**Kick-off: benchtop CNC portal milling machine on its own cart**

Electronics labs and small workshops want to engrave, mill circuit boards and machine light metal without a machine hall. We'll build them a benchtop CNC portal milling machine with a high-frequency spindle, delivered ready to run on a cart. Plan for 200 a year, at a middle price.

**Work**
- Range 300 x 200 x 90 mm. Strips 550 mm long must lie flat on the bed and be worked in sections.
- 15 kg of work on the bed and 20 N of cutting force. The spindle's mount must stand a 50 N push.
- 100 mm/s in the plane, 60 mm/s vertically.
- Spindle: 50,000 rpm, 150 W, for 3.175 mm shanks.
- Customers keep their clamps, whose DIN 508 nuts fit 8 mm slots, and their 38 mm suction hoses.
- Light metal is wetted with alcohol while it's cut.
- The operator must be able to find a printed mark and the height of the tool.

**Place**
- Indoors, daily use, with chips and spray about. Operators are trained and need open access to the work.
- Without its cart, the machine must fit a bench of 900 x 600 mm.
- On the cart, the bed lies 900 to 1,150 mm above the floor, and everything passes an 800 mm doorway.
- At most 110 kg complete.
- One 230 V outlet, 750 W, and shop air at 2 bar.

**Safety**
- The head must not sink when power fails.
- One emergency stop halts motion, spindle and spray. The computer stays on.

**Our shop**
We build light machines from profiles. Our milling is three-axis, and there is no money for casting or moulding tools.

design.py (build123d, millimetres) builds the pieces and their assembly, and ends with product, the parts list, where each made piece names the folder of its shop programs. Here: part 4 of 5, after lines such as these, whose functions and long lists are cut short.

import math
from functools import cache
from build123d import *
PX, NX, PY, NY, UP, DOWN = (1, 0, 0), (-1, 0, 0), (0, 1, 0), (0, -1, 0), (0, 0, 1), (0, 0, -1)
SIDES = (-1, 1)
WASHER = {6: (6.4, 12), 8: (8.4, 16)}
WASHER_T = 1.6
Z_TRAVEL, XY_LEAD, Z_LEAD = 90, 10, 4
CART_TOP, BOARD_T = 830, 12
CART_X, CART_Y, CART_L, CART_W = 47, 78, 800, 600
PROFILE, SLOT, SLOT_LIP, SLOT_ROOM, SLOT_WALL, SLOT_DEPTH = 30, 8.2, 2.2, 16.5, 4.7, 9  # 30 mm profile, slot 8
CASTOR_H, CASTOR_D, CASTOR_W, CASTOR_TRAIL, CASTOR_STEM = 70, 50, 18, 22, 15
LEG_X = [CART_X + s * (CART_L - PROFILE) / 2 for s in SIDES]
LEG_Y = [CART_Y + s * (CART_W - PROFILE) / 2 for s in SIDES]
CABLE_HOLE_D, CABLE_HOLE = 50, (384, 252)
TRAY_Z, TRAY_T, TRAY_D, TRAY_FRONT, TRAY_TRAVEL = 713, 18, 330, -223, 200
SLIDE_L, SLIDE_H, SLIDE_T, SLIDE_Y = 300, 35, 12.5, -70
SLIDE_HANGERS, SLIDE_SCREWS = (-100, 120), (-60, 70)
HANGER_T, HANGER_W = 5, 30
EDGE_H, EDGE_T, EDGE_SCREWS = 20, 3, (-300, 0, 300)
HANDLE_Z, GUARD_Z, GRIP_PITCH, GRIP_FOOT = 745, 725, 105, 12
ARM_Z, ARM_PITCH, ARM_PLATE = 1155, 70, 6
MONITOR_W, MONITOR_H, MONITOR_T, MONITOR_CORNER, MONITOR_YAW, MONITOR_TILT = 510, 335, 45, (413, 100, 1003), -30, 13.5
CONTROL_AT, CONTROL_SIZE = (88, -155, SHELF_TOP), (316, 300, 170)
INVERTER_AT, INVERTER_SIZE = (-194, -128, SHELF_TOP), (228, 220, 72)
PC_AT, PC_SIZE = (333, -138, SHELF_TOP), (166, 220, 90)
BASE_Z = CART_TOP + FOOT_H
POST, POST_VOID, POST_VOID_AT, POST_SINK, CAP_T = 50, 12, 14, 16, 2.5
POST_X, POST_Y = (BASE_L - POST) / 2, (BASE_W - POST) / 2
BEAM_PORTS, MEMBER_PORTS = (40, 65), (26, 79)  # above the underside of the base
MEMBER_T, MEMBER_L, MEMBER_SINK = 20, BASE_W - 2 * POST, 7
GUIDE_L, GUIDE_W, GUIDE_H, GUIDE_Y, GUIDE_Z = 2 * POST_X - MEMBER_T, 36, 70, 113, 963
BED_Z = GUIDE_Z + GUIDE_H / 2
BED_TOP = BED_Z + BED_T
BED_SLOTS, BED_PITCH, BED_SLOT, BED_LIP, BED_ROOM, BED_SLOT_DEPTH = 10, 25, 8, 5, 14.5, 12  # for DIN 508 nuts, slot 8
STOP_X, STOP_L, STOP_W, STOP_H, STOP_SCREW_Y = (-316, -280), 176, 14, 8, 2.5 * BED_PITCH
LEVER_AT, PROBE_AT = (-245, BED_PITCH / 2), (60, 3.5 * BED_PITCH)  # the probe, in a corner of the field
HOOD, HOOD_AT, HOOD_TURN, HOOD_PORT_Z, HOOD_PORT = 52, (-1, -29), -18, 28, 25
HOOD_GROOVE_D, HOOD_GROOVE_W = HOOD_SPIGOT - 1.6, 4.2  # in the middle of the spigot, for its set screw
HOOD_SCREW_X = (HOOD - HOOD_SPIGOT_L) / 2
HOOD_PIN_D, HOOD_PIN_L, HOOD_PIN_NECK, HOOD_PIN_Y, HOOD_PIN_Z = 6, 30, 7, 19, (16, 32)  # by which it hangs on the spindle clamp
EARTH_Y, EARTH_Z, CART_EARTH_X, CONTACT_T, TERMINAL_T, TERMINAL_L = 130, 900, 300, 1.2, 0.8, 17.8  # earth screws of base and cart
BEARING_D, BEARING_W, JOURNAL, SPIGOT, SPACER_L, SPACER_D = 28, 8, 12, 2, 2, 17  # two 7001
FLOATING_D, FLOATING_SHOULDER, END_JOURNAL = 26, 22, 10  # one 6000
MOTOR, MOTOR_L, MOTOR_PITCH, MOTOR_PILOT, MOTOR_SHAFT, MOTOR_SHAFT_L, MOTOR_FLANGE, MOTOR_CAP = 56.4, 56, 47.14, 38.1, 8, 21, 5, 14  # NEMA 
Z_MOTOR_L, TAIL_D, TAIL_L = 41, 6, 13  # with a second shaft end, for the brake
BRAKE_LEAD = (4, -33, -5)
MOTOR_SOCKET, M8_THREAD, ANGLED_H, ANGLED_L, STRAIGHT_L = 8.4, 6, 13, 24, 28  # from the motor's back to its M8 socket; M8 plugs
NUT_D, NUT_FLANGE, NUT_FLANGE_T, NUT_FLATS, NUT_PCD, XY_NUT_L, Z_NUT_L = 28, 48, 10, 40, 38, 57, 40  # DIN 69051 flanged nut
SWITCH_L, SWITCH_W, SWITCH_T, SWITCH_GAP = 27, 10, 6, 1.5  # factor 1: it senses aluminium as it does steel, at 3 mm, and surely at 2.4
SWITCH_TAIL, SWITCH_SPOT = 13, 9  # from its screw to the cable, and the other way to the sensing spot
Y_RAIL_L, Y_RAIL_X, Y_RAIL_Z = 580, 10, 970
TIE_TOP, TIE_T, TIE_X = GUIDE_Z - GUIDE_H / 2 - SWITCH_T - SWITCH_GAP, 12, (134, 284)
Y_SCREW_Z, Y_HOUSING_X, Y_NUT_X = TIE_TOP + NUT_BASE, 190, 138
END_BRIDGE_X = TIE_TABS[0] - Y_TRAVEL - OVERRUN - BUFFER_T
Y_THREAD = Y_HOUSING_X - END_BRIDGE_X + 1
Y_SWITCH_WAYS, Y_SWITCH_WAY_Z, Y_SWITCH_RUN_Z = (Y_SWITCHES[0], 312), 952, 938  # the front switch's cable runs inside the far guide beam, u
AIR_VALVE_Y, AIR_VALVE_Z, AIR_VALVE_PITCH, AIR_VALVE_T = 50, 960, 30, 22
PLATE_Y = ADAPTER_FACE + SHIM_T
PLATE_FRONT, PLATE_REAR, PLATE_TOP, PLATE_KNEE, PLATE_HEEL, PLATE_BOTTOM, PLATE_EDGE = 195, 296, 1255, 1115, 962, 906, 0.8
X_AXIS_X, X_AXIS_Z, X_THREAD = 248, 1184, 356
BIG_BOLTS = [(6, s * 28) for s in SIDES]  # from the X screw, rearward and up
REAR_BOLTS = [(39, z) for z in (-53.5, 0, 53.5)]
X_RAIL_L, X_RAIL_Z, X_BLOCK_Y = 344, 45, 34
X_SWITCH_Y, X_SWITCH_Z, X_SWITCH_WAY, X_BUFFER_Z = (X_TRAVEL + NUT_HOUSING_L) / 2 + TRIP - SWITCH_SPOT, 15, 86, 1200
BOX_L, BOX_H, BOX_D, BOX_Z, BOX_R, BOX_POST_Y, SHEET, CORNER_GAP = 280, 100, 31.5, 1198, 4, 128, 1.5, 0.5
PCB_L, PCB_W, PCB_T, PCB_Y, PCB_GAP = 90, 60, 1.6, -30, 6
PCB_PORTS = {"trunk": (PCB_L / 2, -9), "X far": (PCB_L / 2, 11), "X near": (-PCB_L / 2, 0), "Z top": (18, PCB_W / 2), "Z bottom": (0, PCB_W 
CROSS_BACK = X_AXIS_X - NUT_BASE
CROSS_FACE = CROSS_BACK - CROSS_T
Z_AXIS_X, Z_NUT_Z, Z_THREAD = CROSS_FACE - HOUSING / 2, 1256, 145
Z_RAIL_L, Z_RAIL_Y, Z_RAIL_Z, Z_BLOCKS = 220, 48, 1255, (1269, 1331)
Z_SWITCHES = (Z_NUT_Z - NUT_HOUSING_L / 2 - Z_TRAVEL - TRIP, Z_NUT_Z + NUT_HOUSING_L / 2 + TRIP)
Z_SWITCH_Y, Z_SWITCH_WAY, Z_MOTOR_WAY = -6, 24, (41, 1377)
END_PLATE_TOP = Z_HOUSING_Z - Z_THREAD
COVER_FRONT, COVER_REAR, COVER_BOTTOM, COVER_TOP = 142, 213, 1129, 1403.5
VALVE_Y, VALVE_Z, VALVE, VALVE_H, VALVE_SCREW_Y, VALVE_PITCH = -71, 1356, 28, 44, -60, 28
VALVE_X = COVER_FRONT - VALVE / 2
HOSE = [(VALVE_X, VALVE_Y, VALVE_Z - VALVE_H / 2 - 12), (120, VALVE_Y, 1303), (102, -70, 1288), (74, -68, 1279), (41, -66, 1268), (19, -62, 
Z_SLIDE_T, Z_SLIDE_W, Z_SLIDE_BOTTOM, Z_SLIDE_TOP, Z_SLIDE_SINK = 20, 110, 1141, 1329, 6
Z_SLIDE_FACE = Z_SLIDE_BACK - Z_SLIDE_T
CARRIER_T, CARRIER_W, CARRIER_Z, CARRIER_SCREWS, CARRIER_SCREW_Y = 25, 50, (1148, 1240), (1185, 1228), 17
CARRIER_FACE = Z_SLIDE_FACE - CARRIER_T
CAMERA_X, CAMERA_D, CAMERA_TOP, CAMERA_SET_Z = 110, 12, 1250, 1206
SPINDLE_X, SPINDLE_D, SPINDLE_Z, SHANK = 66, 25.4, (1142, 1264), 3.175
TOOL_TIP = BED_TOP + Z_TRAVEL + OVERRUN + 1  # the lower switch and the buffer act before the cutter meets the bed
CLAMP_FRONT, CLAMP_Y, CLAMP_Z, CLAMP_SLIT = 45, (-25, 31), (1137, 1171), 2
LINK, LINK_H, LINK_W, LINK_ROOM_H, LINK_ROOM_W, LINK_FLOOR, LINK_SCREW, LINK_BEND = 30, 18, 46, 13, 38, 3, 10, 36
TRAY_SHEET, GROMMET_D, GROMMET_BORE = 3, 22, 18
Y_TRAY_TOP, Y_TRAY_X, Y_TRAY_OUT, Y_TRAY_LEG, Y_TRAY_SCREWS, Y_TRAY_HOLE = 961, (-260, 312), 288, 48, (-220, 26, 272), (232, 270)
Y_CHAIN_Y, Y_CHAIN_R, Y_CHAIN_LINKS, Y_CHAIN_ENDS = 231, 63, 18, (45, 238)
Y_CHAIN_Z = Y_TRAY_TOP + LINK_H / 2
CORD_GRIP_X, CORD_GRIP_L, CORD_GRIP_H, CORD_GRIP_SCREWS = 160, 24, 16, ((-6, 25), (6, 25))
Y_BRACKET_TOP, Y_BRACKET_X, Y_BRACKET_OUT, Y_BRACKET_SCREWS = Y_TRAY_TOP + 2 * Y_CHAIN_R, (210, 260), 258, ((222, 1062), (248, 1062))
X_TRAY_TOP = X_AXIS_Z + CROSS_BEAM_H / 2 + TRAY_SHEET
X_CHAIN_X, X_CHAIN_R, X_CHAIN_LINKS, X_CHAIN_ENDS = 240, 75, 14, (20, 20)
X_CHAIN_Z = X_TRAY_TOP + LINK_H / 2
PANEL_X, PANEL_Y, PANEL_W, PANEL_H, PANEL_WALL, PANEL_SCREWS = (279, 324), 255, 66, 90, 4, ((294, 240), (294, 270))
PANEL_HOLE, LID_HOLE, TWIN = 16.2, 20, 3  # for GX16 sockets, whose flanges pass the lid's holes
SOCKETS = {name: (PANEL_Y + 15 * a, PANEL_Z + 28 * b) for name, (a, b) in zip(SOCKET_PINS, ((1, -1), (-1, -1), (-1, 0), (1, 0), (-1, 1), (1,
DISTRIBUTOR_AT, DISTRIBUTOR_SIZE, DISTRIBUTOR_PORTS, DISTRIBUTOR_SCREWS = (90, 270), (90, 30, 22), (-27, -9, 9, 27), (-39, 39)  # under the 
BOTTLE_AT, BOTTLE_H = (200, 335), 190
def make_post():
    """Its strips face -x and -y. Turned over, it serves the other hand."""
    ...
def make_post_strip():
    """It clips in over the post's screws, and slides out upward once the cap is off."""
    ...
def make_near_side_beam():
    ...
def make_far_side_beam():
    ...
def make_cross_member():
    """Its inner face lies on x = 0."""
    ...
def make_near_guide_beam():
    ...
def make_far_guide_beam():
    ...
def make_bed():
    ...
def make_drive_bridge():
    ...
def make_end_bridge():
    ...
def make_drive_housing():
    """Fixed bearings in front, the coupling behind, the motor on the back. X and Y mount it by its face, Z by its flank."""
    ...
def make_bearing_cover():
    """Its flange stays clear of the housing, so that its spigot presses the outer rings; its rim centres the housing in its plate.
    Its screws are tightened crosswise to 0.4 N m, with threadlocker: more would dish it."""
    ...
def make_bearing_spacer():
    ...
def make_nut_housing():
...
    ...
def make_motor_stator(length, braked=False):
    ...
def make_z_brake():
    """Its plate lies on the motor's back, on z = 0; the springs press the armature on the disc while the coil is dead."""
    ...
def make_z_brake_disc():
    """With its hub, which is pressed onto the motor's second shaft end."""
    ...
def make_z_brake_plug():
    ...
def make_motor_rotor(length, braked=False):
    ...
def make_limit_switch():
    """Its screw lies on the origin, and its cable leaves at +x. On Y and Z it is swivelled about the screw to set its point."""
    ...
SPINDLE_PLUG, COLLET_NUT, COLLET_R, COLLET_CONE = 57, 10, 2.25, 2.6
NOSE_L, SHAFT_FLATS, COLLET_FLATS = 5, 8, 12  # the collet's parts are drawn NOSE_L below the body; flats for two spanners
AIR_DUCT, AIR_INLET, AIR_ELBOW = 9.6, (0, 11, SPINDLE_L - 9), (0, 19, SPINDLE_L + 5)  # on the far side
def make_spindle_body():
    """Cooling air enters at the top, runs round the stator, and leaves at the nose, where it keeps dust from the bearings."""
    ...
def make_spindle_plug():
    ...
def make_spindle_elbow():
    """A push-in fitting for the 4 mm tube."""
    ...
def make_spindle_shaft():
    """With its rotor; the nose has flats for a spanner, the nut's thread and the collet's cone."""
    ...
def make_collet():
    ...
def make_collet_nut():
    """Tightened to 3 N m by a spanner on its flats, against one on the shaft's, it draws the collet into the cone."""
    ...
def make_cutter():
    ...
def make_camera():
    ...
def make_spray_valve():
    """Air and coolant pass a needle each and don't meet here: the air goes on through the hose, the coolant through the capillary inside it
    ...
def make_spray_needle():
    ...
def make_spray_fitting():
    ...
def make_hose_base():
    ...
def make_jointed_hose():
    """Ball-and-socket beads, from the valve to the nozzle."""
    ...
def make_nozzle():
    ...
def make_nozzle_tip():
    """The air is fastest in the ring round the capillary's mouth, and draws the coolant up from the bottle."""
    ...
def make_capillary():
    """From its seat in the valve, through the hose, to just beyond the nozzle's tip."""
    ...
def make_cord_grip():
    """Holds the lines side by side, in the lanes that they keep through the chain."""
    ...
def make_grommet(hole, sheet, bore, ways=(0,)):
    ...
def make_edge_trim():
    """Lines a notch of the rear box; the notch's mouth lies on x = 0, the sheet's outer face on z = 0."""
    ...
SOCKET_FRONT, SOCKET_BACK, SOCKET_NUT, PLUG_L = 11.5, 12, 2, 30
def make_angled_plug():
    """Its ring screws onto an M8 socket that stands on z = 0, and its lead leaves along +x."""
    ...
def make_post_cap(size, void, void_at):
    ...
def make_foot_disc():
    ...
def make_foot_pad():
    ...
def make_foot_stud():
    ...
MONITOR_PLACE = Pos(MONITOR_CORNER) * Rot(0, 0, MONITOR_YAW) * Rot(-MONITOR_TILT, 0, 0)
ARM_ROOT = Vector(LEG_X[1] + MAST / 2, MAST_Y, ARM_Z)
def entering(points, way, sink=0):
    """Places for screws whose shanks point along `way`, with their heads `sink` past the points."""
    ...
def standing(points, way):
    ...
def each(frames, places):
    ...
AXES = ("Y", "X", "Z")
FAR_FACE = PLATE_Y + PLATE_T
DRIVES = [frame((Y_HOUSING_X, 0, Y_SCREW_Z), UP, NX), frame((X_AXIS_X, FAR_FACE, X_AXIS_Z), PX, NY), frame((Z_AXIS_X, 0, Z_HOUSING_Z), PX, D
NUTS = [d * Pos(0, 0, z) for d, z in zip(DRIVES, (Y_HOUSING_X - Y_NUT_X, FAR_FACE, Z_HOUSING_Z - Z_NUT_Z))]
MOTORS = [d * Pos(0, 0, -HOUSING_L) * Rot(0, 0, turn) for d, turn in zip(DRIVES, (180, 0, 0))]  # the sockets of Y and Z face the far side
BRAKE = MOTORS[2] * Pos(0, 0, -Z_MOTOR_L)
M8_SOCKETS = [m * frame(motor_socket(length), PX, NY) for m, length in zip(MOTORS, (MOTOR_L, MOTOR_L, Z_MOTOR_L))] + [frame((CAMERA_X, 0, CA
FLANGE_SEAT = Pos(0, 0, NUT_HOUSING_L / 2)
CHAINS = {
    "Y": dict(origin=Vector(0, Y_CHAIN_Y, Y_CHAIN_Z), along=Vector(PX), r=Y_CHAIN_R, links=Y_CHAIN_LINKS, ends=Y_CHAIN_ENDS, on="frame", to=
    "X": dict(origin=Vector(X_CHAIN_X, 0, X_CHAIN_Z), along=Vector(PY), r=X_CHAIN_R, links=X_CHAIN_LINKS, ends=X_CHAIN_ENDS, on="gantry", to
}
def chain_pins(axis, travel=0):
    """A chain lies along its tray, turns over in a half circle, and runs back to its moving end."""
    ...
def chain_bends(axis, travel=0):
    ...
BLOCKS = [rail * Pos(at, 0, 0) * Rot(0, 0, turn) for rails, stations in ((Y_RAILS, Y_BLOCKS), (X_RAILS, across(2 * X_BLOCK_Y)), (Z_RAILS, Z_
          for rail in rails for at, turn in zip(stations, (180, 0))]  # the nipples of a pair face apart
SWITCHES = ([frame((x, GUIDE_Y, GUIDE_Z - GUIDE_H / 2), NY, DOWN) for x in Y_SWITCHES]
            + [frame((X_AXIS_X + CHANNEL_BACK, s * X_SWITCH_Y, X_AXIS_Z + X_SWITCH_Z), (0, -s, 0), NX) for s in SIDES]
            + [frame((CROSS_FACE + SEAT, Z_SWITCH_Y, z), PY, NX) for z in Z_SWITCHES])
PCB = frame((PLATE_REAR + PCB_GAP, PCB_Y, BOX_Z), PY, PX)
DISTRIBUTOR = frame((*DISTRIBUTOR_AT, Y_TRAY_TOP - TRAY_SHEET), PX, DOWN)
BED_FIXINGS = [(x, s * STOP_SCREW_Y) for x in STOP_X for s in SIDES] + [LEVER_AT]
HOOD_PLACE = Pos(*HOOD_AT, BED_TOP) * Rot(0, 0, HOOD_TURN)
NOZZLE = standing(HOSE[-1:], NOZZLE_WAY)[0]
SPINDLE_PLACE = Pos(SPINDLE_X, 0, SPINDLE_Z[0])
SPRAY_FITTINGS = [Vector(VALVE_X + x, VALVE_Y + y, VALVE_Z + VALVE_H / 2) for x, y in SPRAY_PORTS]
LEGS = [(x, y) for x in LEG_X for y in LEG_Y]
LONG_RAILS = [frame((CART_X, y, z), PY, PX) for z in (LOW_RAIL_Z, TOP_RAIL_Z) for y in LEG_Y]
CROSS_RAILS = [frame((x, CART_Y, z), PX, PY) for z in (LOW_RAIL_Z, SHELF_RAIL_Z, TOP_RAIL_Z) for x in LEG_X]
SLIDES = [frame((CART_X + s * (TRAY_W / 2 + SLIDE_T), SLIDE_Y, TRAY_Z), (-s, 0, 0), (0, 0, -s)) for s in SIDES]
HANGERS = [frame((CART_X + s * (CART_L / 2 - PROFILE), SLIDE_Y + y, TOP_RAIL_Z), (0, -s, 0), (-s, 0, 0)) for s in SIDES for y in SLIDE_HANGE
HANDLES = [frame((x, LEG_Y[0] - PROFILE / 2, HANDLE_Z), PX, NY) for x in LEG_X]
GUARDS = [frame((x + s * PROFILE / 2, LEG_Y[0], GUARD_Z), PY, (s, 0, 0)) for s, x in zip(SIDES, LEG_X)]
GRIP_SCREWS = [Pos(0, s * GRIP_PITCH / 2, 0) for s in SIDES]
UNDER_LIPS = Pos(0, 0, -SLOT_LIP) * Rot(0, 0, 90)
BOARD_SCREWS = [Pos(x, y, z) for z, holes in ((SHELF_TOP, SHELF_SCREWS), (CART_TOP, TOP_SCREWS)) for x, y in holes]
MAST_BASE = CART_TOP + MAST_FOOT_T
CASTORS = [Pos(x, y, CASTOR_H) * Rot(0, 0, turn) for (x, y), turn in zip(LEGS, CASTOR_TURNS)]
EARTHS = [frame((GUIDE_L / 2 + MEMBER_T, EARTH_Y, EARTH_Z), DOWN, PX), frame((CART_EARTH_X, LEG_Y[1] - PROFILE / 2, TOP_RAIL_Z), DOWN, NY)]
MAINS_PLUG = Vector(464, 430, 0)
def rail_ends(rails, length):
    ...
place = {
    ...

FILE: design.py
    "Air valve screw": entering([(GUIDE_L / 2 + MEMBER_T + AIR_VALVE_T, AIR_VALVE_Y + s * AIR_VALVE_PITCH / 2, AIR_VALVE_Z) for s in SIDES], NX),
    # on the bed
    "Stop rail": [Pos(x, 0, BED_TOP) for x in STOP_X],
    "Bed nut": [Pos(x, y, BED_TOP - BED_LIP) for x, y in BED_FIXINGS + [PROBE_AT]],
    "Fixture screw": [Pos(x, y, BED_TOP + STOP_H) for x, y in BED_FIXINGS],
    "Extraction screw": each([HOOD_PLACE], entering([(HOOD_SCREW_X, HOOD_GROOVE_D / 2, HOOD_PORT_Z)], NY, -12)),
    "Extraction pin": each([HOOD_PLACE], standing([(-HOOD / 2, HOOD_PIN_Y, z) for z in HOOD_PIN_Z], NX)),
    # cart
    "Cart leg": [Pos(x, y, CASTOR_H) for x, y in LEGS],
    "Long rail": LONG_RAILS,
    "Cross rail": CROSS_RAILS,
    "Long rail screw": rail_ends(LONG_RAILS, CART_L),
    "Cross rail screw": rail_ends(CROSS_RAILS, CART_W),
    "Castor fork": CASTORS,
    "Castor wheel": CASTORS,
    "Shelf screw": BOARD_SCREWS,
    "Shelf nut": each(BOARD_SCREWS, [Pos(0, 0, -BOARD_T) * UNDER_LIPS]),
    "Monitor foot screw": [Pos(x, y, MAST_BASE) for x, y in MAST_SCREWS],
    "Monitor foot nut": [Pos(x, y, CART_TOP - BOARD_T) * UNDER_LIPS for x, y in MAST_SCREWS],
    "Monitor arm screw": entering([ARM_ROOT + (ARM_PLATE, 0, s * ARM_PITCH / 2) for s in SIDES], NX),
    "Slide channel": SLIDES,
    "Slide runner": SLIDES,
    "Slide hanger": HANGERS,
    "Hanger screw": each(HANGERS, [Pos(0, 0, HANGER_T)]),
    "Hanger nut": each(HANGERS, [Pos(0, 0, -SLOT_LIP)]),
    "Slide screw": each(SLIDES, entering([(1.2, y, 0) for y in SLIDE_HANGERS], NX)),
    "Wood screw": each(SLIDES, entering([(SLIDE_T - 2, y, 0) for y in SLIDE_SCREWS], PX)) + entering([(CART_X + x, TRAY_FRONT - EDGE_T, TRAY_Z) for x in EDGE_SCREWS], PY),
    "Handle": HANDLES,
    "Guard": GUARDS,
    "Grip screw": each(each(HANDLES + GUARDS, GRIP_SCREWS), [Pos(0, 0, GRIP_FOOT)]),
    "Grip nut": each(each(HANDLES + GUARDS, GRIP_SCREWS), [UNDER_LIPS]),
}

# ---------------------------------------------------------------- Cables and tubes

MOTOR_CABLE, SPINDLE_CABLE, TRUNK, CAMERA_CABLE, SWITCH_CABLE, BRAKE_CABLE, EARTH_WIRE = 5, 5, 5, 3, 2.5, 2, 3.5
AIR_TUBE, SPINDLE_TUBE, COOLANT_TUBE = 6, 4, 4
BOX_WAY, RISER = PLATE_REAR + 14, 270  # x of the lines in the rear box, and of their drop to the cross beam
FLOOR_WAY, Y_CHAIN_TOP = BASE_Z - 15, Y_CHAIN_Z + 2 * Y_CHAIN_R


def laid(body, d, *corners):
    """Straight runs on one body, joined by bends of a little over three diameters."""
    corners = [Vector(c) for c in corners]
    ways = [(b - a).normalized() for a, b in zip(corners, corners[1:])]
    points = [(corners[0], ways[0])]
    for corner, before, after in zip(corners[1:], ways, ways[1:]):
        cut = 3.2 * d * math.tan(math.radians(before.get_angle(after)) / 2)
        points += [(corner - before * cut, before), (corner + after * cut, after)]
    return hung(body, *points, (corners[-1], ways[-1]))


def hung(body, *points):
    return [[body, [round(v, 2) for v in Vector(p)], [round(v, 3) for v in Vector(way).normalized()]] for p, way in points]


def chain_bodies(axis):
    chain = CHAINS[axis]
    return [chain["on"]] + [f"{axis} link {k}" for k in range(1, chain["links"] - 1)] + [chain["to"]]


def in_chain(axis, lane):
    """Through every link, `lane` beside the chain's middle."""
    pins, aside = chain_pins(axis), Vector(PY if axis == "Y" else PX) * lane
    return [point for body, a, b in zip(chain_bodies(axis), pins, pins[1:]) for point in hung(body, ((a + b) / 2 + aside, b - a))]


def pin_of(socket):
    """The signal socket takes two cables, side by side."""
    y, z = SOCKETS[socket]
    return Vector(PANEL_X[1] - SOCKET_BACK, y - TWIN * (socket == "Signal"), z)


def from_socket(socket):
    pin = pin_of(socket)
    return hung("frame", (pin, NX), ((PANEL_X[0] - 8, pin.Y, pin.Z), NX))


def y_chain(lane):
    return hung("frame", *[((x, Y_CHAIN_Y + lane, Y_CHAIN_Z), NX) for x in (CORD_GRIP_X + CORD_GRIP_L / 2 + 2, Y_CHAIN_ENDS[0] + 20)]) + in_chain("Y", lane)


def off_y_chain(lane):
    return [(x, Y_CHAIN_Y + lane, Y_CHAIN_TOP) for x in (Y_CHAIN_ENDS[1] + 10, BOX_WAY)]


def into_box(lane, level):
    return [*off_y_chain(lane), (BOX_WAY, Y_CHAIN_Y + lane, level)]


def out_of_box(y, top, lane):
    return [(BOX_WAY, y, top), (RISER, y, top), (RISER, y, X_CHAIN_Z), (X_CHAIN_X + lane, y, X_CHAIN_Z), (X_CHAIN_X + lane, X_CHAIN_ENDS[0], X_CHAIN_Z)]


def chain_top(lane):
    return Vector(X_CHAIN_X + lane, X_CHAIN_ENDS[1] + 2, X_CHAIN_Z + 2 * X_CHAIN_R)


def to_cross_slide(d, y_lane, level, y, top, x_lane):
    """Through the Y chain, the rear box and the X chain."""
    return (y_chain(y_lane) + laid("gantry", d, *into_box(y_lane, level), (BOX_WAY, y, level), *out_of_box(y, top, x_lane))
            + in_chain("X", x_lane) + hung("cross slide", (chain_top(x_lane), PY)))


def port(name):
    x, y = PCB_PORTS[name]
    return (PCB * Pos(x - math.copysign(2, x) * (abs(x) == PCB_L / 2), y - 2 * (y == PCB_W / 2), PCB_T + 2.5)).position


def lead(k):
    return (SWITCHES[k] * Pos(SWITCH_TAIL, 0, SWITCH_T / 2)).position


def outlet(k):
    """Where the lead leaves an angled plug."""
    return (M8_SOCKETS[k] * Pos(ANGLED_L, 0, ANGLED_H)).position


def through_tray(dx, level, pin):
    """Up through the chain tray, and on through the connector box's lid."""
    x = Y_TRAY_HOLE[0] + dx
    return [(x, pin.Y, level), (x, pin.Y, pin.Z), pin]


def to_distributor(x, y, k):
    """Down at x, y, out under the far side beam, and up into a plug."""
    plug, level = (place["Straight plug"][k] * Pos(0, 0, STRAIGHT_L)).position, FLOOR_WAY + 6
    return [(x, y, level), (plug.X, plug.Y, level), plug]


def to_cabinet(socket, d, end):
    y, z = SOCKETS[socket]
    x = CABLE_HOLE[0] - 6 + (z - SOCKETS["Y motor"][1]) * 0.3
    return laid("frame", d, (PANEL_X[1] + SOCKET_FRONT + PLUG_L - 5, y, z), (x, y, z), (x, y, end[2]), (end[0], y, end[2]), end)


def z_switch(k, name, y, level, lane, inside, behind):
    start, top = port(name), chain_top(lane)
    return (laid("gantry", SWITCH_CABLE, start, (start.X, start.Y, level), (BOX_WAY, y, level), *out_of_box(y, 1284, lane)) + in_chain("X", lane)
            + laid("cross slide", SWITCH_CABLE, top, (top.X, y + 6, top.Z), (behind[0], y + 6, 1305), behind, *inside, lead(k)))


def cable(d, finish, through):
    return {"d": d, "finish": finish, "through": through}


def cables():
    y_motor, x_motor, z_motor, camera = map(outlet, range(4))
    x_lane, way_up, brake = 15.5, Z_SWITCHES[1] + 3, (BRAKE * Pos(BRAKE_LEAD)).position
    sensors = (DISTRIBUTOR * Pos(DISTRIBUTOR_SIZE[0] / 2, -TWIN, DISTRIBUTOR_SIZE[2] - 6)).position
    air_out = Vector(GUIDE_L / 2 + MEMBER_T + AIR_VALVE_T / 2, AIR_VALVE_Y + 34, AIR_VALVE_Z + 8)
    coil, probe = Vector(air_out.X, AIR_VALVE_Y, AIR_VALVE_Z - 45), Vector(PROBE_AT[0] + 15, PROBE_AT[1], BED_TOP + 5)
    control, inverter, pc = (at[1] + size[1] for at, size in ((CONTROL_AT, CONTROL_SIZE), (INVERTER_AT, INVERTER_SIZE), (PC_AT, PC_SIZE)))
    screen, light = (MONITOR_PLACE * Pos(150, MONITOR_T, 70)).position, Vector(LEG_X[1] - PROFILE / 2, LEG_Y[0] - PROFILE / 2 - 9, CART_TOP - BOARD_T - 2)
    face, (way_in, way_out) = lead(4).X, Y_SWITCH_WAYS
    base_earth, cart_earth = ((at * Pos(TERMINAL_L, 0, CONTACT_T + 2)).position for at in EARTHS)
    return [
        cable(MOTOR_CABLE, "orange rubber", laid("frame", MOTOR_CABLE, y_motor, (y_motor.X, y_motor.Y, FLOOR_WAY), *through_tray(4, FLOOR_WAY, pin_of("Y motor")))),
        cable(MOTOR_CABLE, "orange rubber", from_socket("X motor") + y_chain(x_lane)
              + laid("gantry", MOTOR_CABLE, *off_y_chain(x_lane), (BOX_WAY, x_motor.Y, Y_CHAIN_TOP), (BOX_WAY, x_motor.Y, x_motor.Z), x_motor)),
        cable(MOTOR_CABLE, "orange rubber", from_socket("Z motor") + to_cross_slide(MOTOR_CABLE, -2.2, 1171.5, 54, 1310, -4)
              + hung("cross slide", ((248, 72, 1400), (0.4, 0.6, -0.7)), ((246, 66, 1369), (-0.2, -0.9, -0.3)), ((CROSS_BACK + 4, z_motor.Y, z_motor.Z), NX), (z_motor, NX))),
        cable(BRAKE_CABLE, "black rubber", hung("cross slide", ((CROSS_BACK + 10, z_motor.Y, z_motor.Z + 3.5), (-1, -0.2, 0.2)), ((CROSS_FACE, z_motor.Y - 3, z_motor.Z + 6), NX), (brake, NX))),
        cable(SPINDLE_CABLE, "black rubber", from_socket("Spindle cable") + to_cross_slide(SPINDLE_CABLE, 9.8, 1183.5, 68, 1292, -16)
              + hung("cross slide", ((216, 42, 1428), (-0.7, 0, 0.7))) + hung("head", ((133, 14, 1456), (-1, -0.2, 0)), ((SPINDLE_X, 0, 1385), DOWN), ((SPINDLE_X, 0, SPINDLE_Z[1] + SPINDLE_PLUG), DOWN))),
        cable(CAMERA_CABLE, "black rubber", from_socket("Camera") + to_cross_slide(CAMERA_CABLE, -11.2, 1162.5, 43, 1290, 6)
              + hung("cross slide", ((240, 76, 1375), DOWN), ((200, 78, 1290), NX)) + hung("head", ((134, 76, camera.Z), NX), ((camera.X, 50, camera.Z), NY), (camera, NY))),
        cable(AIR_TUBE, "#2f78b4 plastic", hung("frame", (air_out, PY), ((384, 165, 995), (0, 1, 0.2)), ((340, 212, 1002), NX), ((270, 212, 1000), NX)) + to_cross_slide(AIR_TUBE, 3.8, 1177.5, 61, 1300, -10)
              + hung("cross slide", ((232, 44, 1432), (-0.3, 0, 1)), ((160, -36, 1492), (-0.8, -0.6, 0)), ((SPRAY_FITTINGS[0].X, SPRAY_FITTINGS[0].Y, 1425), DOWN), (SPRAY_FITTINGS[0] + (0, 0, 14), DOWN))),
        cable(SPINDLE_TUBE, "black plastic", hung("cross slide", (chain_top(-10) + (0, 4, 0), PY), ((215, 49, 1428), (-0.7, 0, 0.7)))
              + hung("head", ((132, 19, 1456), (-1, -0.2, 0)), ((SPINDLE_X - 1, 6, 1385), DOWN), ((SPINDLE_PLACE * Pos(AIR_ELBOW)).position, DOWN))),
        cable(COOLANT_TUBE, "clear", hung("frame", ((*BOTTLE_AT, CART_TOP + BOTTLE_H), UP), ((215, 305, 1050), (0.3, -0.95, 0)), ((212, 230, 1015), (-0.3, -0.3, -0.9))) + to_cross_slide(COOLANT_TUBE, -7.2, 1166.5, 48, 1296, 1.5)
              + hung("cross slide", ((241, 42, 1432), (-0.3, 0, 1)), ((168, -26, 1497), (-0.8, -0.6, 0)), ((SPRAY_FITTINGS[1].X, SPRAY_FITTINGS[1].Y, 1430), DOWN), (SPRAY_FITTINGS[1] + (0, 0, 14), DOWN))),
        cable(TRUNK, "grey rubber", from_socket("Signal") + y_chain(-15.7) + laid("gantry", TRUNK, *into_box(-15.7, 1158), (BOX_WAY, 135, 1158))
              + hung("gantry", ((320, 65, port("trunk").Z), NY), (port("trunk"), NY))),
        cable(SWITCH_CABLE, "black rubber", laid("gantry", SWITCH_CABLE, lead(2), (lead(2).X, -X_SWITCH_WAY, lead(2).Z), (port("X near").X, -X_SWITCH_WAY, lead(2).Z), port("X near"))),
        cable(SWITCH_CABLE, "black rubber", laid("gantry", SWITCH_CABLE, lead(3), (lead(3).X, X_SWITCH_WAY, lead(3).Z), (320, X_SWITCH_WAY, lead(3).Z), (320, 50, port("X far").Z)) + hung("gantry", (port("X far"), NY))),
        cable(SWITCH_CABLE, "black rubber", z_switch(4, "Z bottom", 38, 1242, 10, [(face, Z_SWITCH_WAY + 2, way_up), (face, Z_SWITCH_WAY + 2, Z_SWITCHES[0])], (228, Z_SWITCH_WAY + 2, way_up))),
        cable(SWITCH_CABLE, "black rubber", z_switch(5, "Z top", 34, 1238, 13.3, [(face, Z_SWITCH_WAY - 1, Z_SWITCHES[1])], (224, Z_SWITCH_WAY - 1, Z_SWITCHES[1]))),
        cable(SWITCH_CABLE, "black rubber", laid("frame", SWITCH_CABLE, lead(0), (way_in, 80, lead(0).Z), (way_in, 80, Y_SWITCH_WAY_Z), (way_in, GUIDE_Y, Y_SWITCH_WAY_Z),
                                                 (way_in + 40, GUIDE_Y, Y_SWITCH_RUN_Z), (way_out - 40, GUIDE_Y, Y_SWITCH_RUN_Z),
                                                 (way_out, GUIDE_Y, Y_SWITCH_WAY_Z), (way_out, 80, Y_SWITCH_WAY_Z), *to_distributor(way_out, 80, 1))),
        cable(SWITCH_CABLE, "black rubber", laid("frame", SWITCH_CABLE, lead(1), (lead(1).X, 90, lead(1).Z), (318, 90, lead(1).Z), *to_distributor(318, 90, 2))),
        cable(SWITCH_CABLE, "black rubber", hung("frame", (probe, PX)) + laid("frame", SWITCH_CABLE, (probe.X + 40, probe.Y, BED_TOP - 7), (327.5, probe.Y, BED_TOP - 7), *to_distributor(327.5, probe.Y, 3))),
        cable(SWITCH_CABLE, "black rubber", laid("frame", SWITCH_CABLE, coil, (coil.X, coil.Y, FLOOR_WAY + 6), *to_distributor(305, coil.Y, 0))),
        cable(TRUNK, "grey rubber", laid("frame", TRUNK, sensors, *through_tray(-4, sensors.Z, pin_of("Signal") + (0, 2 * TWIN, 0)))),
        *[cable(d, finish, to_cabinet(socket, d, end)) for socket, d, finish, end in (
            ("Y motor", MOTOR_CABLE, "black rubber", (210, control, 660)), ("X motor", MOTOR_CABLE, "black rubber", (180, control, 645)), ("Z motor", MOTOR_CABLE, "black rubber", (150, control, 630)),
            ("Signal", TRUNK, "grey rubber", (120, control, 615)), ("Spindle cable", SPINDLE_CABLE, "black rubber", (-240, inverter, 560)), ("Camera", CAMERA_CABLE, "black rubber", (330, pc, 590)))],
        cable(7, "black rubber", laid("frame", 7, (-20, control, 580), (-20, 200, 580), (-120, 200, 570), (-120, inverter, 570))),
        cable(7, "black rubber", laid("frame", 7, (200, control, 545), (200, 200, 545), (290, 200, 545), (290, pc, 545))),
        cable(4, "grey rubber", laid("frame", 4, (-35, control, 600), (-35, 215, 600), (-150, 215, 580), (-150, inverter, 580))),
        cable(4, "grey rubber", laid("frame", 4, (225, control, 580), (225, 180, 580), (270, 180, 580), (270, pc, 580))),
        cable(7, "black rubber", laid("frame", 7, (404, pc, 570), (404, 252, 570), (404, 252, 880)) + hung("frame", ((470, 255, 1020), (0.6, 0, 0.8)), (screen, (-0.5, -0.85, 0.2)))),
        cable(7, "black rubber", laid("frame", 7, (235, control, 565), (235, 252, 565), (390, 252, 565), (390, 252, 890)) + hung("frame", ((462, 264, 1030), (0.6, 0, 0.8)), (screen + (18, -6, 20), (-0.5, -0.85, 0.2)))),
        cable(EARTH_WIRE, "#8fb422 plastic", laid("frame", EARTH_WIRE, base_earth, (base_earth.X, base_earth.Y, 856), (390, 232, 856), (390, 232, 675), (100, 232, 675), (100, control, 675))),
        cable(EARTH_WIRE, "#8fb422 plastic", laid("frame", EARTH_WIRE, cart_earth, (cart_earth.X, cart_earth.Y, 675), (80, cart_earth.Y, 675), (80, control, 675))),
        *[cable(2, finish, laid("frame", 2, light + (0, s, 0), (456 - s, light.Y + s, light.Z), (456 - s, 190, light.Z - 4), (456 - s, 190, 600 + s), (80, 190, 600 + s), (80, control, 600 + s)))
          for s, finish in ((-1.2, "red rubber"), (1.2, "black rubber"))],
        cable(8, "black rubber", laid("frame", 8, (-50, control, 545), (-50, 320, 545), (MAINS_PLUG.X, 320, 545), (MAINS_PLUG.X, 320, 18), MAINS_PLUG + (0, -25, 18))),
    ]




def every(name, part=0, parts=1):
    """The copies of a piece, or one of some equal shares of them."""
    count = len(place.get(name, [None])) // parts
    return [f"{name}-{part * count + k + 1}" for k in range(count)]


def one(*names):
    return [n if n[0] == "@" or n[-1].isdigit() else f"{n}-1" for n in names]


def put(copies, way=UP, travel=80):
    return {"put": one(*([copies] if isinstance(copies, str) else copies)), "from": list(way), "travel": travel}


def singly(copies, way, travel):
    return [put(c, way, travel) for c in copies]


def group(name, first, *steps):
    return {"group": name, "steps": [{"put": one(*([first] if isinstance(first, str) else first))}, *steps]}


def outward(at):
    return tuple(round(v, 4) for v in Plane(at).z_dir)


def drive_in(copies, travel=70):
    """Screws, dowels and the like, each along its own axis."""
    ways = {}
    for c in one(*copies):
        name, k = c.rsplit("-", 1)
        ways.setdefault(outward(place[name][int(k) - 1]), []).append(c)
    return [put(same, way, travel) for way, same in ways.items()]


def upward(name):
    return [c for _, c in sorted(zip((at.position.Z for at in place[name]), every(name)))]


def back(way):
    return tuple(-v for v in way)


NUT_COPIES = ("Ball nut-1", "Ball nut-2", "Z ball nut-1")
NUT_HOUSING_COPIES = [("Nut housing-1", *every("Nut housing dowel", 0, 2)), ("X nut housing-1", "Neck dowel-1"), ("Nut housing-2", *every("Nut housing dowel", 1, 2))]
MOTOR_COPIES = [[copy.format(part) for part in ("rotor", "stator", "flange")] for copy in ("Motor {}-1", "Motor {}-2", "Z motor {}-1")]
BRAKE_COPIES = one("Z brake disc", "Z brake", "Z brake plug")


def drive_groups(k):
    axis, n, ahead = AXES[k], k + 1, outward(DRIVES[k])
    return [group(f"{axis} bearings", f"Drive housing-{n}",
                  *[put([f"Fixed outer ring-{2 * k + i}", f"Fixed inner ring-{2 * k + i}"], ahead, 30) for i in (1, 2)],
                  put(f"Bearing cover-{n}", ahead, 20), *drive_in(every("Bearing cover screw", k, 3))),
            group(f"{axis} screw", [f"{axis} ball screw", NUT_COPIES[k]], *drive_in([f"Nut nipple-{n}"], 20), put(NUT_HOUSING_COPIES[k][0], back(ahead), 300),
                  *drive_in(every("Ball nut screw", k, 3), 400), *drive_in(NUT_HOUSING_COPIES[k][1:]))]


def drive_steps(k):
    axis, n, ahead = AXES[k], k + 1, outward(DRIVES[k])
    return [put(f"@{axis} screw", ahead, 620), *singly([f"Bearing spacer-{n}", f"Lock nut-{n}", f"Coupling-{n}"], back(ahead), 180),
            put(MOTOR_COPIES[k], back(ahead), 180), *drive_in(every("Motor screw", k, 3)), *drive_in([f"Angled plug-{n}", *every("Window plug")[k:n]], 20),
            put([f"Floating outer ring-{n}", f"Floating inner ring-{n}"], ahead, 180), {"put": [f"Circlip-{n}"], "in_place": "opened"}]


def rail_steps(k, side, face):
    return [put(f"{AXES[k]} rail-{side + 1}", face, 40), *drive_in(every(f"{AXES[k]} rail screw", side, 2))]


def block_steps(k, along):
    """The blocks of an axis are run on from the ends of their rails, the farthest first."""
    blocks = sorted(every("Guide block", k, 3), key=lambda c: BLOCKS[int(c.split("-")[1]) - 1].position.dot(Vector(along)))
    return singly(blocks, along, 340) + drive_in(every("Block nipple", k, 3), 20)


def switch_steps(k):
    return drive_in(every("Limit switch", k, 3)) + drive_in(every("Switch screw", k, 3))


def chain_steps(axis, k):
    return [put(every(f"{axis} chain end"), UP, 30), *drive_in(every("Chain screw", k, 2), 30), *[{"put": [c], "in_place": "opened"} for c in every(f"{axis} chain link")]]


def plate_steps(side):
    return drive_in(every("Adapter screw", side, 2) + every("Tie screw", side, 2))


BOLTS = list(zip(every("Large beam bolt") + every("Beam bolt"), every("Large washer") + every("Washer")))
NEAR_BOLTS = len(BIG_BOLTS + REAR_BOLTS)


def bolt_steps(bolts, out):
    """Each bolt takes its washer along."""
    return [put([f"@bolt {BOLTS.index(bolt) + 1}" for bolt in bolts], out, 70)]


def post_screws(ports):
    return [c for k, c in enumerate(every("Post screw")) if (BEAM_PORTS + MEMBER_PORTS)[k % 4] in ports]


def earth_steps(n):
    return [step for name in ("Contact washer", "Earth terminal", "Earth screw") for step in drive_in([f"{name}-{n}"], 30)]


def cart_rail_group(name, k, nuts=()):
    along = outward(place[name][k])
    return group(f"{name} {k + 1}", f"{name}-{k + 1}", *[put(c, along, 560) for c in nuts], *drive_in(every(f"{name} screw", k, len(place[name]))))


SPRAY = ["Spray valve", "Hose base", "Jointed hose", "Nozzle", "Nozzle tip", "Coolant capillary", *every("Spray needle"), *every("Spray fitting")]
CONTROL = ["Control case", "Control front", "Main switch", "Key switch", "Start button", "Stop label", "Stop button"]

def order():
    return [
        *[g for k in range(3) for g in drive_groups(k)],
        *[group(f"bolt {k + 1}", bolt, put(washer, PY if k < NEAR_BOLTS else NY, 40)) for k, (bolt, washer) in enumerate(BOLTS)],
        *[group(f"X cover {k}", f"X cover-{k}", put(f"X lip-{k}", NX, 20)) for k in (1, 2)],
        group("near guide", "Near guide beam", *rail_steps(0, 0, NY)),
        group("far guide", "Far guide beam", *rail_steps(0, 1, PY), *switch_steps(0)),
        group("drive bridge", "Drive bridge", put("@Y bearings", PX), *drive_in(every("Face screw", 0, 2))),
        group("clamp", "Spindle carrier", put(every("Clamp dowel"), NX, 30), put("Spindle clamp", NX), *drive_in(every("Clamp screw") + every("Pin lock screw")),
              *drive_in(every("Camera collar")), *drive_in(every("Collar screw"))),
        group("far plate", "Far gantry plate", put("@X bearings", PY), *drive_in(every("Face screw", 1, 2) + ["Buffer-4"])),
        group("Z cover", "Z cover", *drive_in(every("Clinch nut"), 20)), group("rear box", "Rear box", put(every("Edge trim"), NX, 40)),
        group("gantry", "Cross beam", *rail_steps(1, 0, NX), *rail_steps(1, 1, NX), *drive_in(every("Rail cap"), 20), *drive_in(every("Beam dowel")),
              put("@far plate", PY), *bolt_steps(BOLTS[NEAR_BOLTS:], PY), *switch_steps(1), *drive_steps(1),
              *singly(["@X cover 1", "@X cover 2"], NX, 50), *drive_in(every("X cover screw")), *block_steps(1, NY),
              put("Cross slide", NX), *drive_in(every("X block screw") + every("Neck screw")),
              *rail_steps(2, 0, NX), *rail_steps(2, 1, NX), *block_steps(2, UP), *switch_steps(2), put(every("Flank dowel"), NX, 30),
              put("@Z bearings", NX), *drive_in(every("Flank screw")), *drive_in(["Buffer-6"], 200), *drive_steps(2), put(BRAKE_COPIES, UP, 40), *drive_in(every("Brake screw")),
              put("Z end plate", DOWN), *drive_in(every("End plate screw")), *drive_in(["Buffer-5"], 300),
              put(every("Z runner"), NX), *drive_in(every("Z block screw")), put("Z slide", NX), *drive_in(every("Z slide screw")), put("Z shutter", NX, 40), *drive_in(every("Shutter screw")),
              put(every("Carrier dowel"), NX, 30), put("@clamp", NX), *drive_in(every("Carrier screw")), put("Camera", UP, 280), *drive_in(["Angled plug-4"], 20),
              put(["Spindle body", "Spindle plug", "Spindle air elbow", "Spindle shaft"], UP, 300), *drive_in(every("Pinch screw") + every("Set screw")), *singly(["Collet", "Collet nut", "Cutter"], DOWN, 50),
              put("@Z cover", UP, 290), *drive_in(every("Z cover screw"), 12), put(SPRAY, NY, 100), *drive_in(every("Spray valve screw"))),
        group("lid", "Connector lid", put(every("Lid grommet") + ["Twin grommet"], NX, 20)),
        group("connectors", "Socket panel", put([f"{name} socket" for name in SOCKETS], NX), *drive_in(every("Socket nut")),
              put("Connector box", NX), *drive_in(every("Panel screw")), put("@lid", NX), *drive_in(every("Lid screw"))),
        group("extraction", "Extraction block", put("Extraction socket", outward(HOOD_PLACE * Rot(0, 90, 0))), *drive_in(every("Extraction screw") + every("Extraction pin"), 30)),
        *[group(f"foot {k}", [f"Foot {part}-{k}" for part in ("disc", "pad", "stud")], put(f"Foot nut-{k}")) for k in range(1, 5)],
        group("end member", "Cross member-2", put("Buffer-2", NX)), group("near plate", "Near gantry plate", put("Buffer-3", PY)),
        group("machine", "@near guide", put("@drive bridge", PY), put("@far guide", PY), *drive_in(every("Bridge screw", 0, 2)), *block_steps(0, PX), *drive_steps(0),
              put("End bridge", NX, 180), *drive_in(every("Bridge screw", 1, 2)), *drive_in(["Buffer-1"]),
              put("Tie plate", DOWN), *drive_in(every("Nut housing screw") + every("Tie dowel") + every("Guide beam dowel") + every("Bed dowel")),
              put("Cross member-1", NX), put("@end member", PX), *drive_in(every("Guide beam screw")),
              put("Bed", UP), *drive_in(every("Bed screw")),
              *[step for k, out in enumerate((NY, PY)) for step in (put(f"Block adapter-{k + 1}", out), *drive_in(every("Y block screw", k, 2)))],
              *drive_in(every("Adapter dowel")), *drive_in(every("Gantry shim")),
              put("@gantry", PY, 420), *plate_steps(1), put("@near plate", NY), *plate_steps(0), *bolt_steps(BOLTS[:NEAR_BOLTS], NY),
              put(every("Post"), DOWN, 140), *drive_in(post_screws(MEMBER_PORTS)), put("Near side beam", NY), put("Far side beam", PY), *drive_in(post_screws(BEAM_PORTS)),
              *drive_in(every("Post cap")),
              *[put(f"@foot {k + 1}", DOWN) for k in range(4)],
              put("Y chain tray", PY), put(["Grommet", "Cord grip"], UP, 20), *drive_in(every("Cord grip screw"), 30),
              put("Sensor distributor", DOWN, 30), *drive_in(every("Distributor screw") + every("Straight plug"), 30),
              put("X chain tray", PX, 120), *drive_in(every("Tray screw"), 30), put("Y chain bracket", PY), put("X chain bracket", PX),
              *drive_in(every("Y bracket screw") + every("X bracket screw")), put("@connectors", PY), *drive_in(every("Connector box screw")),
              *chain_steps("Y", 0), *chain_steps("X", 1),
              *drive_in(every("Board spacer") + every("Standoff")), put("Junction board", PX), *drive_in(every("Board screw")), put("@rear box", PX), *drive_in(every("Rear box screw")),
              put("Air valve", PX), *drive_in(every("Air valve screw")), *earth_steps(1),
              *singly(every("Bed nut")[::-1], NX, 360), put(every("Stop rail") + ["Lever clamp", "Height probe"]), *drive_in(every("Fixture screw"))),
        *[cart_rail_group("Long rail", k) for k in range(3)], cart_rail_group("Long rail", 3, every("Earth nut")), *[cart_rail_group("Cross rail", k) for k in range(2)],
        cart_rail_group("Cross rail", 2, every("Shelf nut", 0, 4)), cart_rail_group("Cross rail", 3, every("Shelf nut", 1, 4)),
        cart_rail_group("Cross rail", 4, every("Shelf nut", 2, 4) + every("Hanger nut", 0, 2)),
        cart_rail_group("Cross rail", 5, every("Shelf nut", 3, 4) + every("Monitor foot nut") + every("Hanger nut", 1, 2)),
        *[group(f"slide {k + 1}", [f"Slide channel-{k + 1}", f"Slide runner-{k + 1}"], put(every("Slide hanger", k, 2), (SIDES[k], 0, 0)), *drive_in(every("Slide screw", k, 2))) for k in range(2)],
        group("tray", "Keyboard tray", put("@slide 1", NX), put("@slide 2", PX), put("Tray edge", NY), *drive_in(every("Wood screw"))),
        group("monitor post", "Monitor post", put("Monitor foot", DOWN), put("Monitor post screw", DOWN), put("Monitor post cap", UP)),
        group("cart", every("Cart leg"), *[put([f"@{name} rail {k}" for k in (1, 2)], UP, 720) for name in ("Long", "Cross")],
              put([f"@Cross rail {k}" for k in (3, 4)], UP, 360), put("Shelf", UP, 330), *drive_in(every("Shelf screw", 0, 2)),
              put(["@Long rail 3", "@Long rail 4"], UP, 50), put(["@Cross rail 5", "@Cross rail 6"], UP, 50), *singly(upward("Grip nut"), UP, 200),
              *drive_in(every("Handle") + every("Guard")), *drive_in(every("Grip screw")), {"put": ["@tray"], "path": [[0, 0, -70], [0, -400, 0]]}, *drive_in(every("Hanger screw")),
              *earth_steps(2), put("Cart top", UP), *drive_in(every("Shelf screw", 1, 2)), put("Light strip", DOWN, 20),
              *[put([f"Castor fork-{k}", f"Castor wheel-{k}"], DOWN) for k in range(1, 5)]),
        {"put": ["@cart"]},
        put(CONTROL, PY, 560), put(["Inverter case", "Inverter front", "Inverter button"], PY, 560), put(["PC case", "PC front"], PY, 560), {"put": one("Keyboard", "Mouse"), "path": [[0, 0, 5], [0, -200, 0]]},
        put("@machine", UP), *drive_in(every("Post strip"), 20), put("@monitor post", UP), *drive_in(every("Monitor foot screw")), put(["Monitor arm", "Monitor case", "Monitor screen"], PX, 200), *drive_in(every("Monitor arm screw"), 20),
        *drive_in([f"{name} plug" for name in SOCKETS], 40), put("Coolant bottle", PY, 150), put("@extraction", NY, 260), put("Mains plug", PY),
    ]


FREE_PINS = {"Y": (8, Y_CHAIN_LINKS - 2), "X": (7, X_CHAIN_LINKS - 2)}


def chain_joints(axis):
    chain, bodies = CHAINS[axis], chain_bodies(axis)
    return [{"name": f"{axis} chain {k}", "type": "hinge", "on": bodies[k - 1], "moves": bodies[k], "at": list(pin), "axis": list(Vector(UP).cross(chain["along"])), "range": [-bend - (k > 1), LINK_BEND - bend], "limp": True}
            for k, (pin, bend) in enumerate(zip(chain_pins(axis)[1:-2], chain_bends(axis)), 1)]


def show():
    path = [(0, 0, 0), (180, -50, 0), (180, -50, 88), (220, -50, 88), (220, 50, 88), (180, 50, 88), (180, -50, 88), (180, -50, 0), (0, 0, 0)]
    steps = []
    for a, b in zip(path, path[1:]):
        count = 1 if a[2] != b[2] else math.ceil(max(abs(q - p) for p, q in zip(a, b)) / 20)
        for k in range(1, count + 1):
            move = {axis: round(p + (q - p) * k / count, 1) for axis, p, q in zip(AXES, a, b)}
            for axis in CHAINS:
                bends = zip(chain_bends(axis, move[axis])[:-1], chain_bends(axis))
                move.update({f"{axis} chain {n}": round(now - drawn, 3) for n, (now, drawn) in enumerate(bends, 1) if n not in FREE_PINS[axis]})
            steps.append({"move": {**move, "spindle": 150 * (len(steps) + 1)}, "seconds": round(math.dist(a, b) / count / (60 if a[2] != b[2] else 100), 2), "steady": True})
    return steps


def made(folder, material, finish, **more):
    return {"folder": folder, "material": material, "finish": finish, **more}


def bought(name, material, finish, grams, *threads, **more):
    return {"bought": name, "material": material, "finish": finish, "grams": grams, **({"threads": list(threads)} if threads else {}), **more}


def thread(male, d, pitch, z0, z1, x=0, y=0):
    return {"male": male, "d": d, "pitch": pitch, "from": [x, y, z0], "to": [x, y, z1]}


def thread_from(male, d, pitch, start, way, length):
    return {"male": male, "d": d, "pitch": pitch, "from": list(start), "to": list(Vector(start) + Vector(way) * length)}


def copies(name, piece):
    return [at * piece for at in place[name]]


EXTRUDED, PLATE, SILVER, TEAL = "aluminium 6063-T6", "aluminium 6061-T6", "aluminium", "#2c7a74 paint"
GUIDE = "profile rail and carriage 15, standard, cut to length, 11.4 kN"
XY_SCREW, Z_SCREW = "ball screw and nut 16 x 10, cut to length, 10.8 kN", "ball screw and nut 16 x 4, cut to length, 9.5 kN"
FIXED = "angular contact ball bearing 7001, 12 x 28 x 8, sealed, paired"
STEPPER = "NEMA stepper motor 23, 56 x 56, D shaft 8, 1.2 N m, 2.8 A, with 4-pin socket"
Z_STEPPER = "NEMA stepper motor 23, 56 x 41, D shaft 8 and second shaft end, 0.55 N m, 2.8 A, with 4-pin socket"
Z_BRAKE = "flat spring-applied brake 48 x 14 with plug, 0.62 N m, lifted at 24 V and held at 7 V 1.4 W"
SPINDLE = "high-frequency spindle motor, 25.4 mm, 42 V 150 W, 50000 rpm, 3.175 mm collet, air cooled, with thermistor"
COOLER = "self-priming spray cooler with two needle valves, jointed hose and coaxial nozzle"
Y_CHAIN, X_CHAIN = (f"energy chain 18 x 46, radius {chain['r']}, {chain['links']} links" for chain in CHAINS.values())
FOOT, CASTOR = "levelling foot M12, base 80 with anti-slip pad, 500 kg", "swivel castor 50 x 18, polyurethane wheel, M8 x 15, brake, 65 kg"
SLIDE = "ball bearing drawer slide 35 x 300, with hold-in detent"
MONITOR = "22 inch monitor, 230 V 25 W, on a swivel arm"
CONTROLLER = "three-axis stepper controller, 230 V 500 W in, 48 V 9 A and 24 V 1 A out, USB, with fuse, main switch, emergency stop and off-delay relay for the inverter"
INVERTER, COMPUTER = "spindle inverter, 230 V in, 42 V 150 W out, with braking resistor", "fanless industrial PC, 230 V 30 W"

if __name__ == "__main__":
    assembly = Compound(children=[
        *copies("Post", make_post()),  # Post
        *copies("Post strip", make_post_strip()),  # Post strip
        *copies("Post screw", make_cap_screw(6, 50)),  # Post screw
        *copies("Post cap", make_post_cap(POST, POST_VOID, POST_VOID_AT)),  # Post cap
        *copies("Foot disc", make_foot_disc()),  # Foot disc
        *copies("Foot pad", make_foot_pad()),  # Foot pad
        *copies("Foot stud", make_foot_stud()),  # Foot stud
        *copies("Foot nut", make_nut(12, 18, 6)),  # Foot nut
        Pos(0, -POST_Y, BASE_Z) * make_near_side_beam(),  # Near side beam-1
        Pos(0, POST_Y, BASE_Z) * make_far_side_beam(),  # Far side beam-1
        *copies("Cross member", make_cross_member()),  # Cross member
        Pos(0, -GUIDE_Y, GUIDE_Z) * make_near_guide_beam(),  # Near guide beam-1
        Pos(0, GUIDE_Y, GUIDE_Z) * make_far_guide_beam(),  # Far guide beam-1
        *copies("Guide beam screw", make_cap_screw(6, 30)),  # Guide beam screw
        *copies("Guide beam dowel", make_dowel()),  # Guide beam dowel
        Pos(0, 0, BED_Z) * make_bed(),  # Bed-1
        *copies("Bed screw", make_cap_screw(5, 12)),  # Bed screw
        *copies("Bed dowel", make_dowel()),  # Bed dowel
        Pos(Y_HOUSING_X, 0, Y_SCREW_Z) * make_drive_bridge(),  # Drive bridge-1
        Pos(END_BRIDGE_X, 0, Y_SCREW_Z) * make_end_bridge(),  # End bridge-1
        *copies("Bridge screw", make_cap_screw(5, 16)),  # Bridge screw
        *copies("Y rail", make_rail(Y_RAIL_L)),  # Y rail
        *copies("X rail", make_rail(X_RAIL_L)),  # X rail
        *copies("Z rail", make_rail(Z_RAIL_L)),  # Z rail
        *copies("Y rail screw", make_cap_screw(4, 16)),  # Y rail screw
        *copies("X rail screw", make_cap_screw(4, 16)),  # X rail screw
        *copies("Z rail screw", make_cap_screw(4, 16)),  # Z rail screw
        *copies("Rail cap", make_rail_cap()),  # Rail cap
        *copies("Guide block", make_block()),  # Guide block
        *copies("Block nipple", make_nipple(4, 3.5)),  # Block nipple
        *copies("Y block screw", make_cap_screw(4, 12)),  # Y block screw
        *copies("X block screw", make_cap_screw(4, 8)),  # X block screw
        *copies("Z block screw", make_cap_screw(4, 12)),  # Z block screw
        *copies("Drive housing", make_drive_housing()),  # Drive housing
        *copies("Window plug", make_window_plug()),  # Window plug
        *copies("Fixed outer ring", make_outer_ring(SPACER_D, BEARING_D)),  # Fixed outer ring
        *copies("Fixed inner ring", make_ring(JOURNAL, SPACER_D, BEARING_W)),  # Fixed inner ring
        *copies("Bearing cover", make_bearing_cover()),  # Bearing cover
        *copies("Bearing cover screw", make_sunk_screw(3, 8)),  # Bearing cover screw
        *copies("Bearing spacer", make_bearing_spacer()),  # Bearing spacer
        *copies("Lock nut", make_lock_nut()),  # Lock nut
        *copies("Coupling", make_coupling()),  # Coupling
        *copies("Motor flange", make_motor_flange()),  # Motor flange
        *copies("Motor stator", make_motor_stator(MOTOR_L)),  # Motor stator
        *copies("Motor rotor", make_motor_rotor(MOTOR_L)),  # Motor rotor
        MOTORS[2] * make_motor_flange(),  # Z motor flange-1
        MOTORS[2] * make_motor_stator(Z_MOTOR_L, braked=True),  # Z motor stator-1
        MOTORS[2] * make_motor_rotor(Z_MOTOR_L, braked=True),  # Z motor rotor-1
        BRAKE * make_z_brake(),  # Z brake-1
        BRAKE * make_z_brake_disc(),  # Z brake disc-1
        BRAKE * make_z_brake_plug(),  # Z brake plug-1
        *copies("Brake screw", make_cap_screw(3, 16)),  # Brake screw
        *copies("Angled plug", make_angled_plug()),  # Angled plug
        *copies("Motor screw", make_cap_screw(5, 16)),  # Motor screw
        *copies("Face screw", make_cap_screw(5, 25)),  # Face screw
        *copies("Flank screw", make_cap_screw(5, 16)),  # Flank screw
        *copies("Flank dowel", make_dowel()),  # Flank dowel
        DRIVES[0] * make_ball_screw(Y_THREAD, XY_LEAD),  # Y ball screw-1
        DRIVES[1] * make_ball_screw(X_THREAD, XY_LEAD),  # X ball screw-1
        DRIVES[2] * make_ball_screw(Z_THREAD, Z_LEAD),  # Z ball screw-1
        *copies("Ball nut", make_ball_nut(XY_NUT_L)),  # Ball nut
        NUTS[2] * FLANGE_SEAT * make_ball_nut(Z_NUT_L),  # Z ball nut-1
        *copies("Nut nipple", make_nipple(6, 0)),  # Nut nipple
        *copies("Nut housing", make_nut_housing()),  # Nut housing
        NUTS[1] * make_x_nut_housing(),  # X nut housing-1
        *copies("Ball nut screw", make_button_screw(5, 20)),  # Ball nut screw
        *copies("Nut housing dowel", make_dowel()),  # Nut housing dowel
        *copies("Nut housing screw", make_cap_screw(5, 16)),  # Nut housing screw
        *copies("Neck dowel", make_dowel()),  # Neck dowel
        *copies("Neck screw", make_cap_screw(5, 12)),  # Neck screw
        *copies("Floating outer ring", make_outer_ring(15, FLOATING_D)),  # Floating outer ring
        *copies("Floating inner ring", make_ring(END_JOURNAL, 15, BEARING_W)),  # Floating inner ring
        *copies("Circlip", make_circlip()),  # Circlip
        *copies("Limit switch", make_limit_switch()),  # Limit switch
        *copies("Switch screw", make_sunk_screw(3, 12)),  # Switch screw
        *copies("Buffer", make_buffer()),  # Buffer
        Pos(Y_NUT_X, 0, TIE_TOP) * make_tie_plate(),  # Tie plate-1
        *copies("Block adapter", make_block_adapter()),  # Block adapter
        *copies("Gantry shim", make_gantry_shim()),  # Gantry shim
        *copies("Adapter dowel", make_dowel()),  # Adapter dowel
        *copies("Adapter screw", make_cap_screw(6, 16)),  # Adapter screw
        Pos(X_AXIS_X, -PLATE_Y, X_AXIS_Z) * make_near_gantry_plate(),  # Near gantry plate-1
        Pos(X_AXIS_X, PLATE_Y, X_AXIS_Z) * make_far_gantry_plate(),  # Far gantry plate-1
        *copies("Tie screw", make_cap_screw(5, 20)),  # Tie screw
        *copies("Tie dowel", make_dowel()),  # Tie dowel
        Pos(X_AXIS_X, 0, X_AXIS_Z) * make_cross_beam(),  # Cross beam-1
        *copies("Beam dowel", make_dowel()),  # Beam dowel
        *copies("Large beam bolt", make_cap_screw(8, 30)),  # Large beam bolt
        *copies("Large washer", make_ring(*WASHER[8], WASHER_T)),  # Large washer
        *copies("Beam bolt", make_cap_screw(6, 30)),  # Beam bolt
        *copies("Washer", make_ring(*WASHER[6], WASHER_T)),  # Washer
        *copies("X cover", make_x_cover()),  # X cover
        *copies("X lip", make_x_lip()),  # X lip
        *copies("X cover screw", make_sunk_screw(3, 8)),  # X cover screw
        PCB * make_junction_board(),  # Junction board-1
        *copies("Board spacer", make_standoff(3, 5.5, PCB_GAP, 5, 5)),  # Board spacer
        *copies("Board screw", make_cap_screw(3, 6)),  # Board screw
        *copies("Standoff", make_standoff(4, 7, BOX_D - SHEET, 6, 10)),  # Standoff
        Pos(PLATE_REAR + BOX_D, 0, BOX_Z) * make_rear_box(),  # Rear box-1
        *copies("Rear box screw", make_button_screw(4, 8)),  # Rear box screw
        *copies("Edge trim", make_edge_trim()),  # Edge trim
        Pos(CROSS_FACE, 0, X_AXIS_Z) * make_cross_slide(),  # Cross slide-1
        Pos(Z_AXIS_X, 0, END_PLATE_TOP) * make_z_end_plate(),  # Z end plate-1
        *copies("End plate screw", make_cap_screw(4, 30)),  # End plate screw
        Pos(COVER_FRONT, 0, COVER_BOTTOM) * make_z_cover(),  # Z cover-1
        *copies("Z cover screw", make_button_screw(3, 8)),  # Z cover screw
        *copies("Clinch nut", make_clinch_nut()),  # Clinch nut
        *copies("Z runner", make_z_runner()),  # Z runner
        Pos(Z_SLIDE_FACE, 0, Z_SLIDE_BOTTOM) * make_z_slide(),  # Z slide-1
        *copies("Z slide screw", make_cap_screw(5, 25)),  # Z slide screw
        Pos(Z_SLIDE_FACE, 0, Z_SLIDE_TOP) * make_z_shutter(),  # Z shutter-1
        *copies("Shutter screw", make_button_screw(4, 8)),  # Shutter screw
        Pos(CARRIER_FACE, 0, CARRIER_Z[0]) * make_spindle_carrier(),  # Spindle carrier-1
        *copies("Carrier screw", make_cap_screw(5, 30)),  # Carrier screw
        *copies("Carrier dowel", make_dowel()),  # Carrier dowel
        Pos(SPINDLE_X, 0, CLAMP_Z[0]) * make_spindle_clamp(),  # Spindle clamp-1
        *copies("Clamp screw", make_cap_screw(5, 30)),  # Clamp screw
        *copies("Clamp dowel", make_dowel()),  # Clamp dowel
        *copies("Pinch screw", make_cap_screw(5, 25)),  # Pinch screw
        *copies("Set screw", make_set_screw(6, 8)),  # Set screw
        *copies("Pin lock screw", make_set_screw(4, 6)),  # Pin lock screw
        *copies("Camera collar", make_camera_collar()),  # Camera collar
        *copies("Collar screw", make_cap_screw(3, 12)),  # Collar screw
        Pos(CAMERA_X, 0, CARRIER_Z[0]) * make_camera(),  # Camera-1
        SPINDLE_PLACE * make_spindle_body(),  # Spindle body-1
        Pos(SPINDLE_X, 0, SPINDLE_Z[1]) * make_spindle_plug(),  # Spindle plug-1
        SPINDLE_PLACE * make_spindle_elbow(),  # Spindle air elbow-1
        SPINDLE_PLACE * make_spindle_shaft(),  # Spindle shaft-1
        SPINDLE_PLACE * Pos(0, 0, -NOSE_L) * make_collet(),  # Collet-1
        SPINDLE_PLACE * Pos(0, 0, -NOSE_L) * make_collet_nut(),  # Collet nut-1
        Pos(SPINDLE_X, 0, TOOL_TIP) * make_cutter(),  # Cutter-1
        Pos(VALVE_X, VALVE_Y, VALVE_Z) * make_spray_valve(),  # Spray valve-1
        *copies("Spray needle", make_spray_needle()),  # Spray needle
        *copies("Spray fitting", make_spray_fitting()),  # Spray fitting
        Pos(HOSE[0]) * Pos(0, 0, 12) * make_hose_base(),  # Hose base-1
        Pos(HOSE[0]) * make_jointed_hose(),  # Jointed hose-1
        NOZZLE * make_nozzle(),  # Nozzle-1
        NOZZLE * make_nozzle_tip(),  # Nozzle tip-1
        Pos(HOSE[0]) * make_capillary(),  # Coolant capillary-1
        *copies("Spray valve screw", make_cap_screw(3, 35)),  # Spray valve screw
        Pos(0, BEAM_OUT, Y_TRAY_TOP) * make_y_chain_tray(),  # Y chain tray-1
        Pos(X_CHAIN_X, 0, X_TRAY_TOP) * make_x_chain_tray(),  # X chain tray-1
        *copies("Tray screw", make_button_screw(4, 8)),  # Tray screw
        Pos(*Y_TRAY_HOLE, Y_TRAY_TOP) * make_grommet(GROMMET_D, TRAY_SHEET, GROMMET_BORE),  # Grommet-1
        Pos(CORD_GRIP_X, Y_CHAIN_Y, Y_TRAY_TOP) * make_cord_grip(),  # Cord grip-1
        *copies("Cord grip screw", make_cap_screw(3, 20)),  # Cord grip screw
        Pos(Y_BRACKET_X[0], FAR_FACE, Y_BRACKET_TOP) * make_y_chain_bracket(),  # Y chain bracket-1
        *copies("Y bracket screw", make_cap_screw(5, 12)),  # Y bracket screw
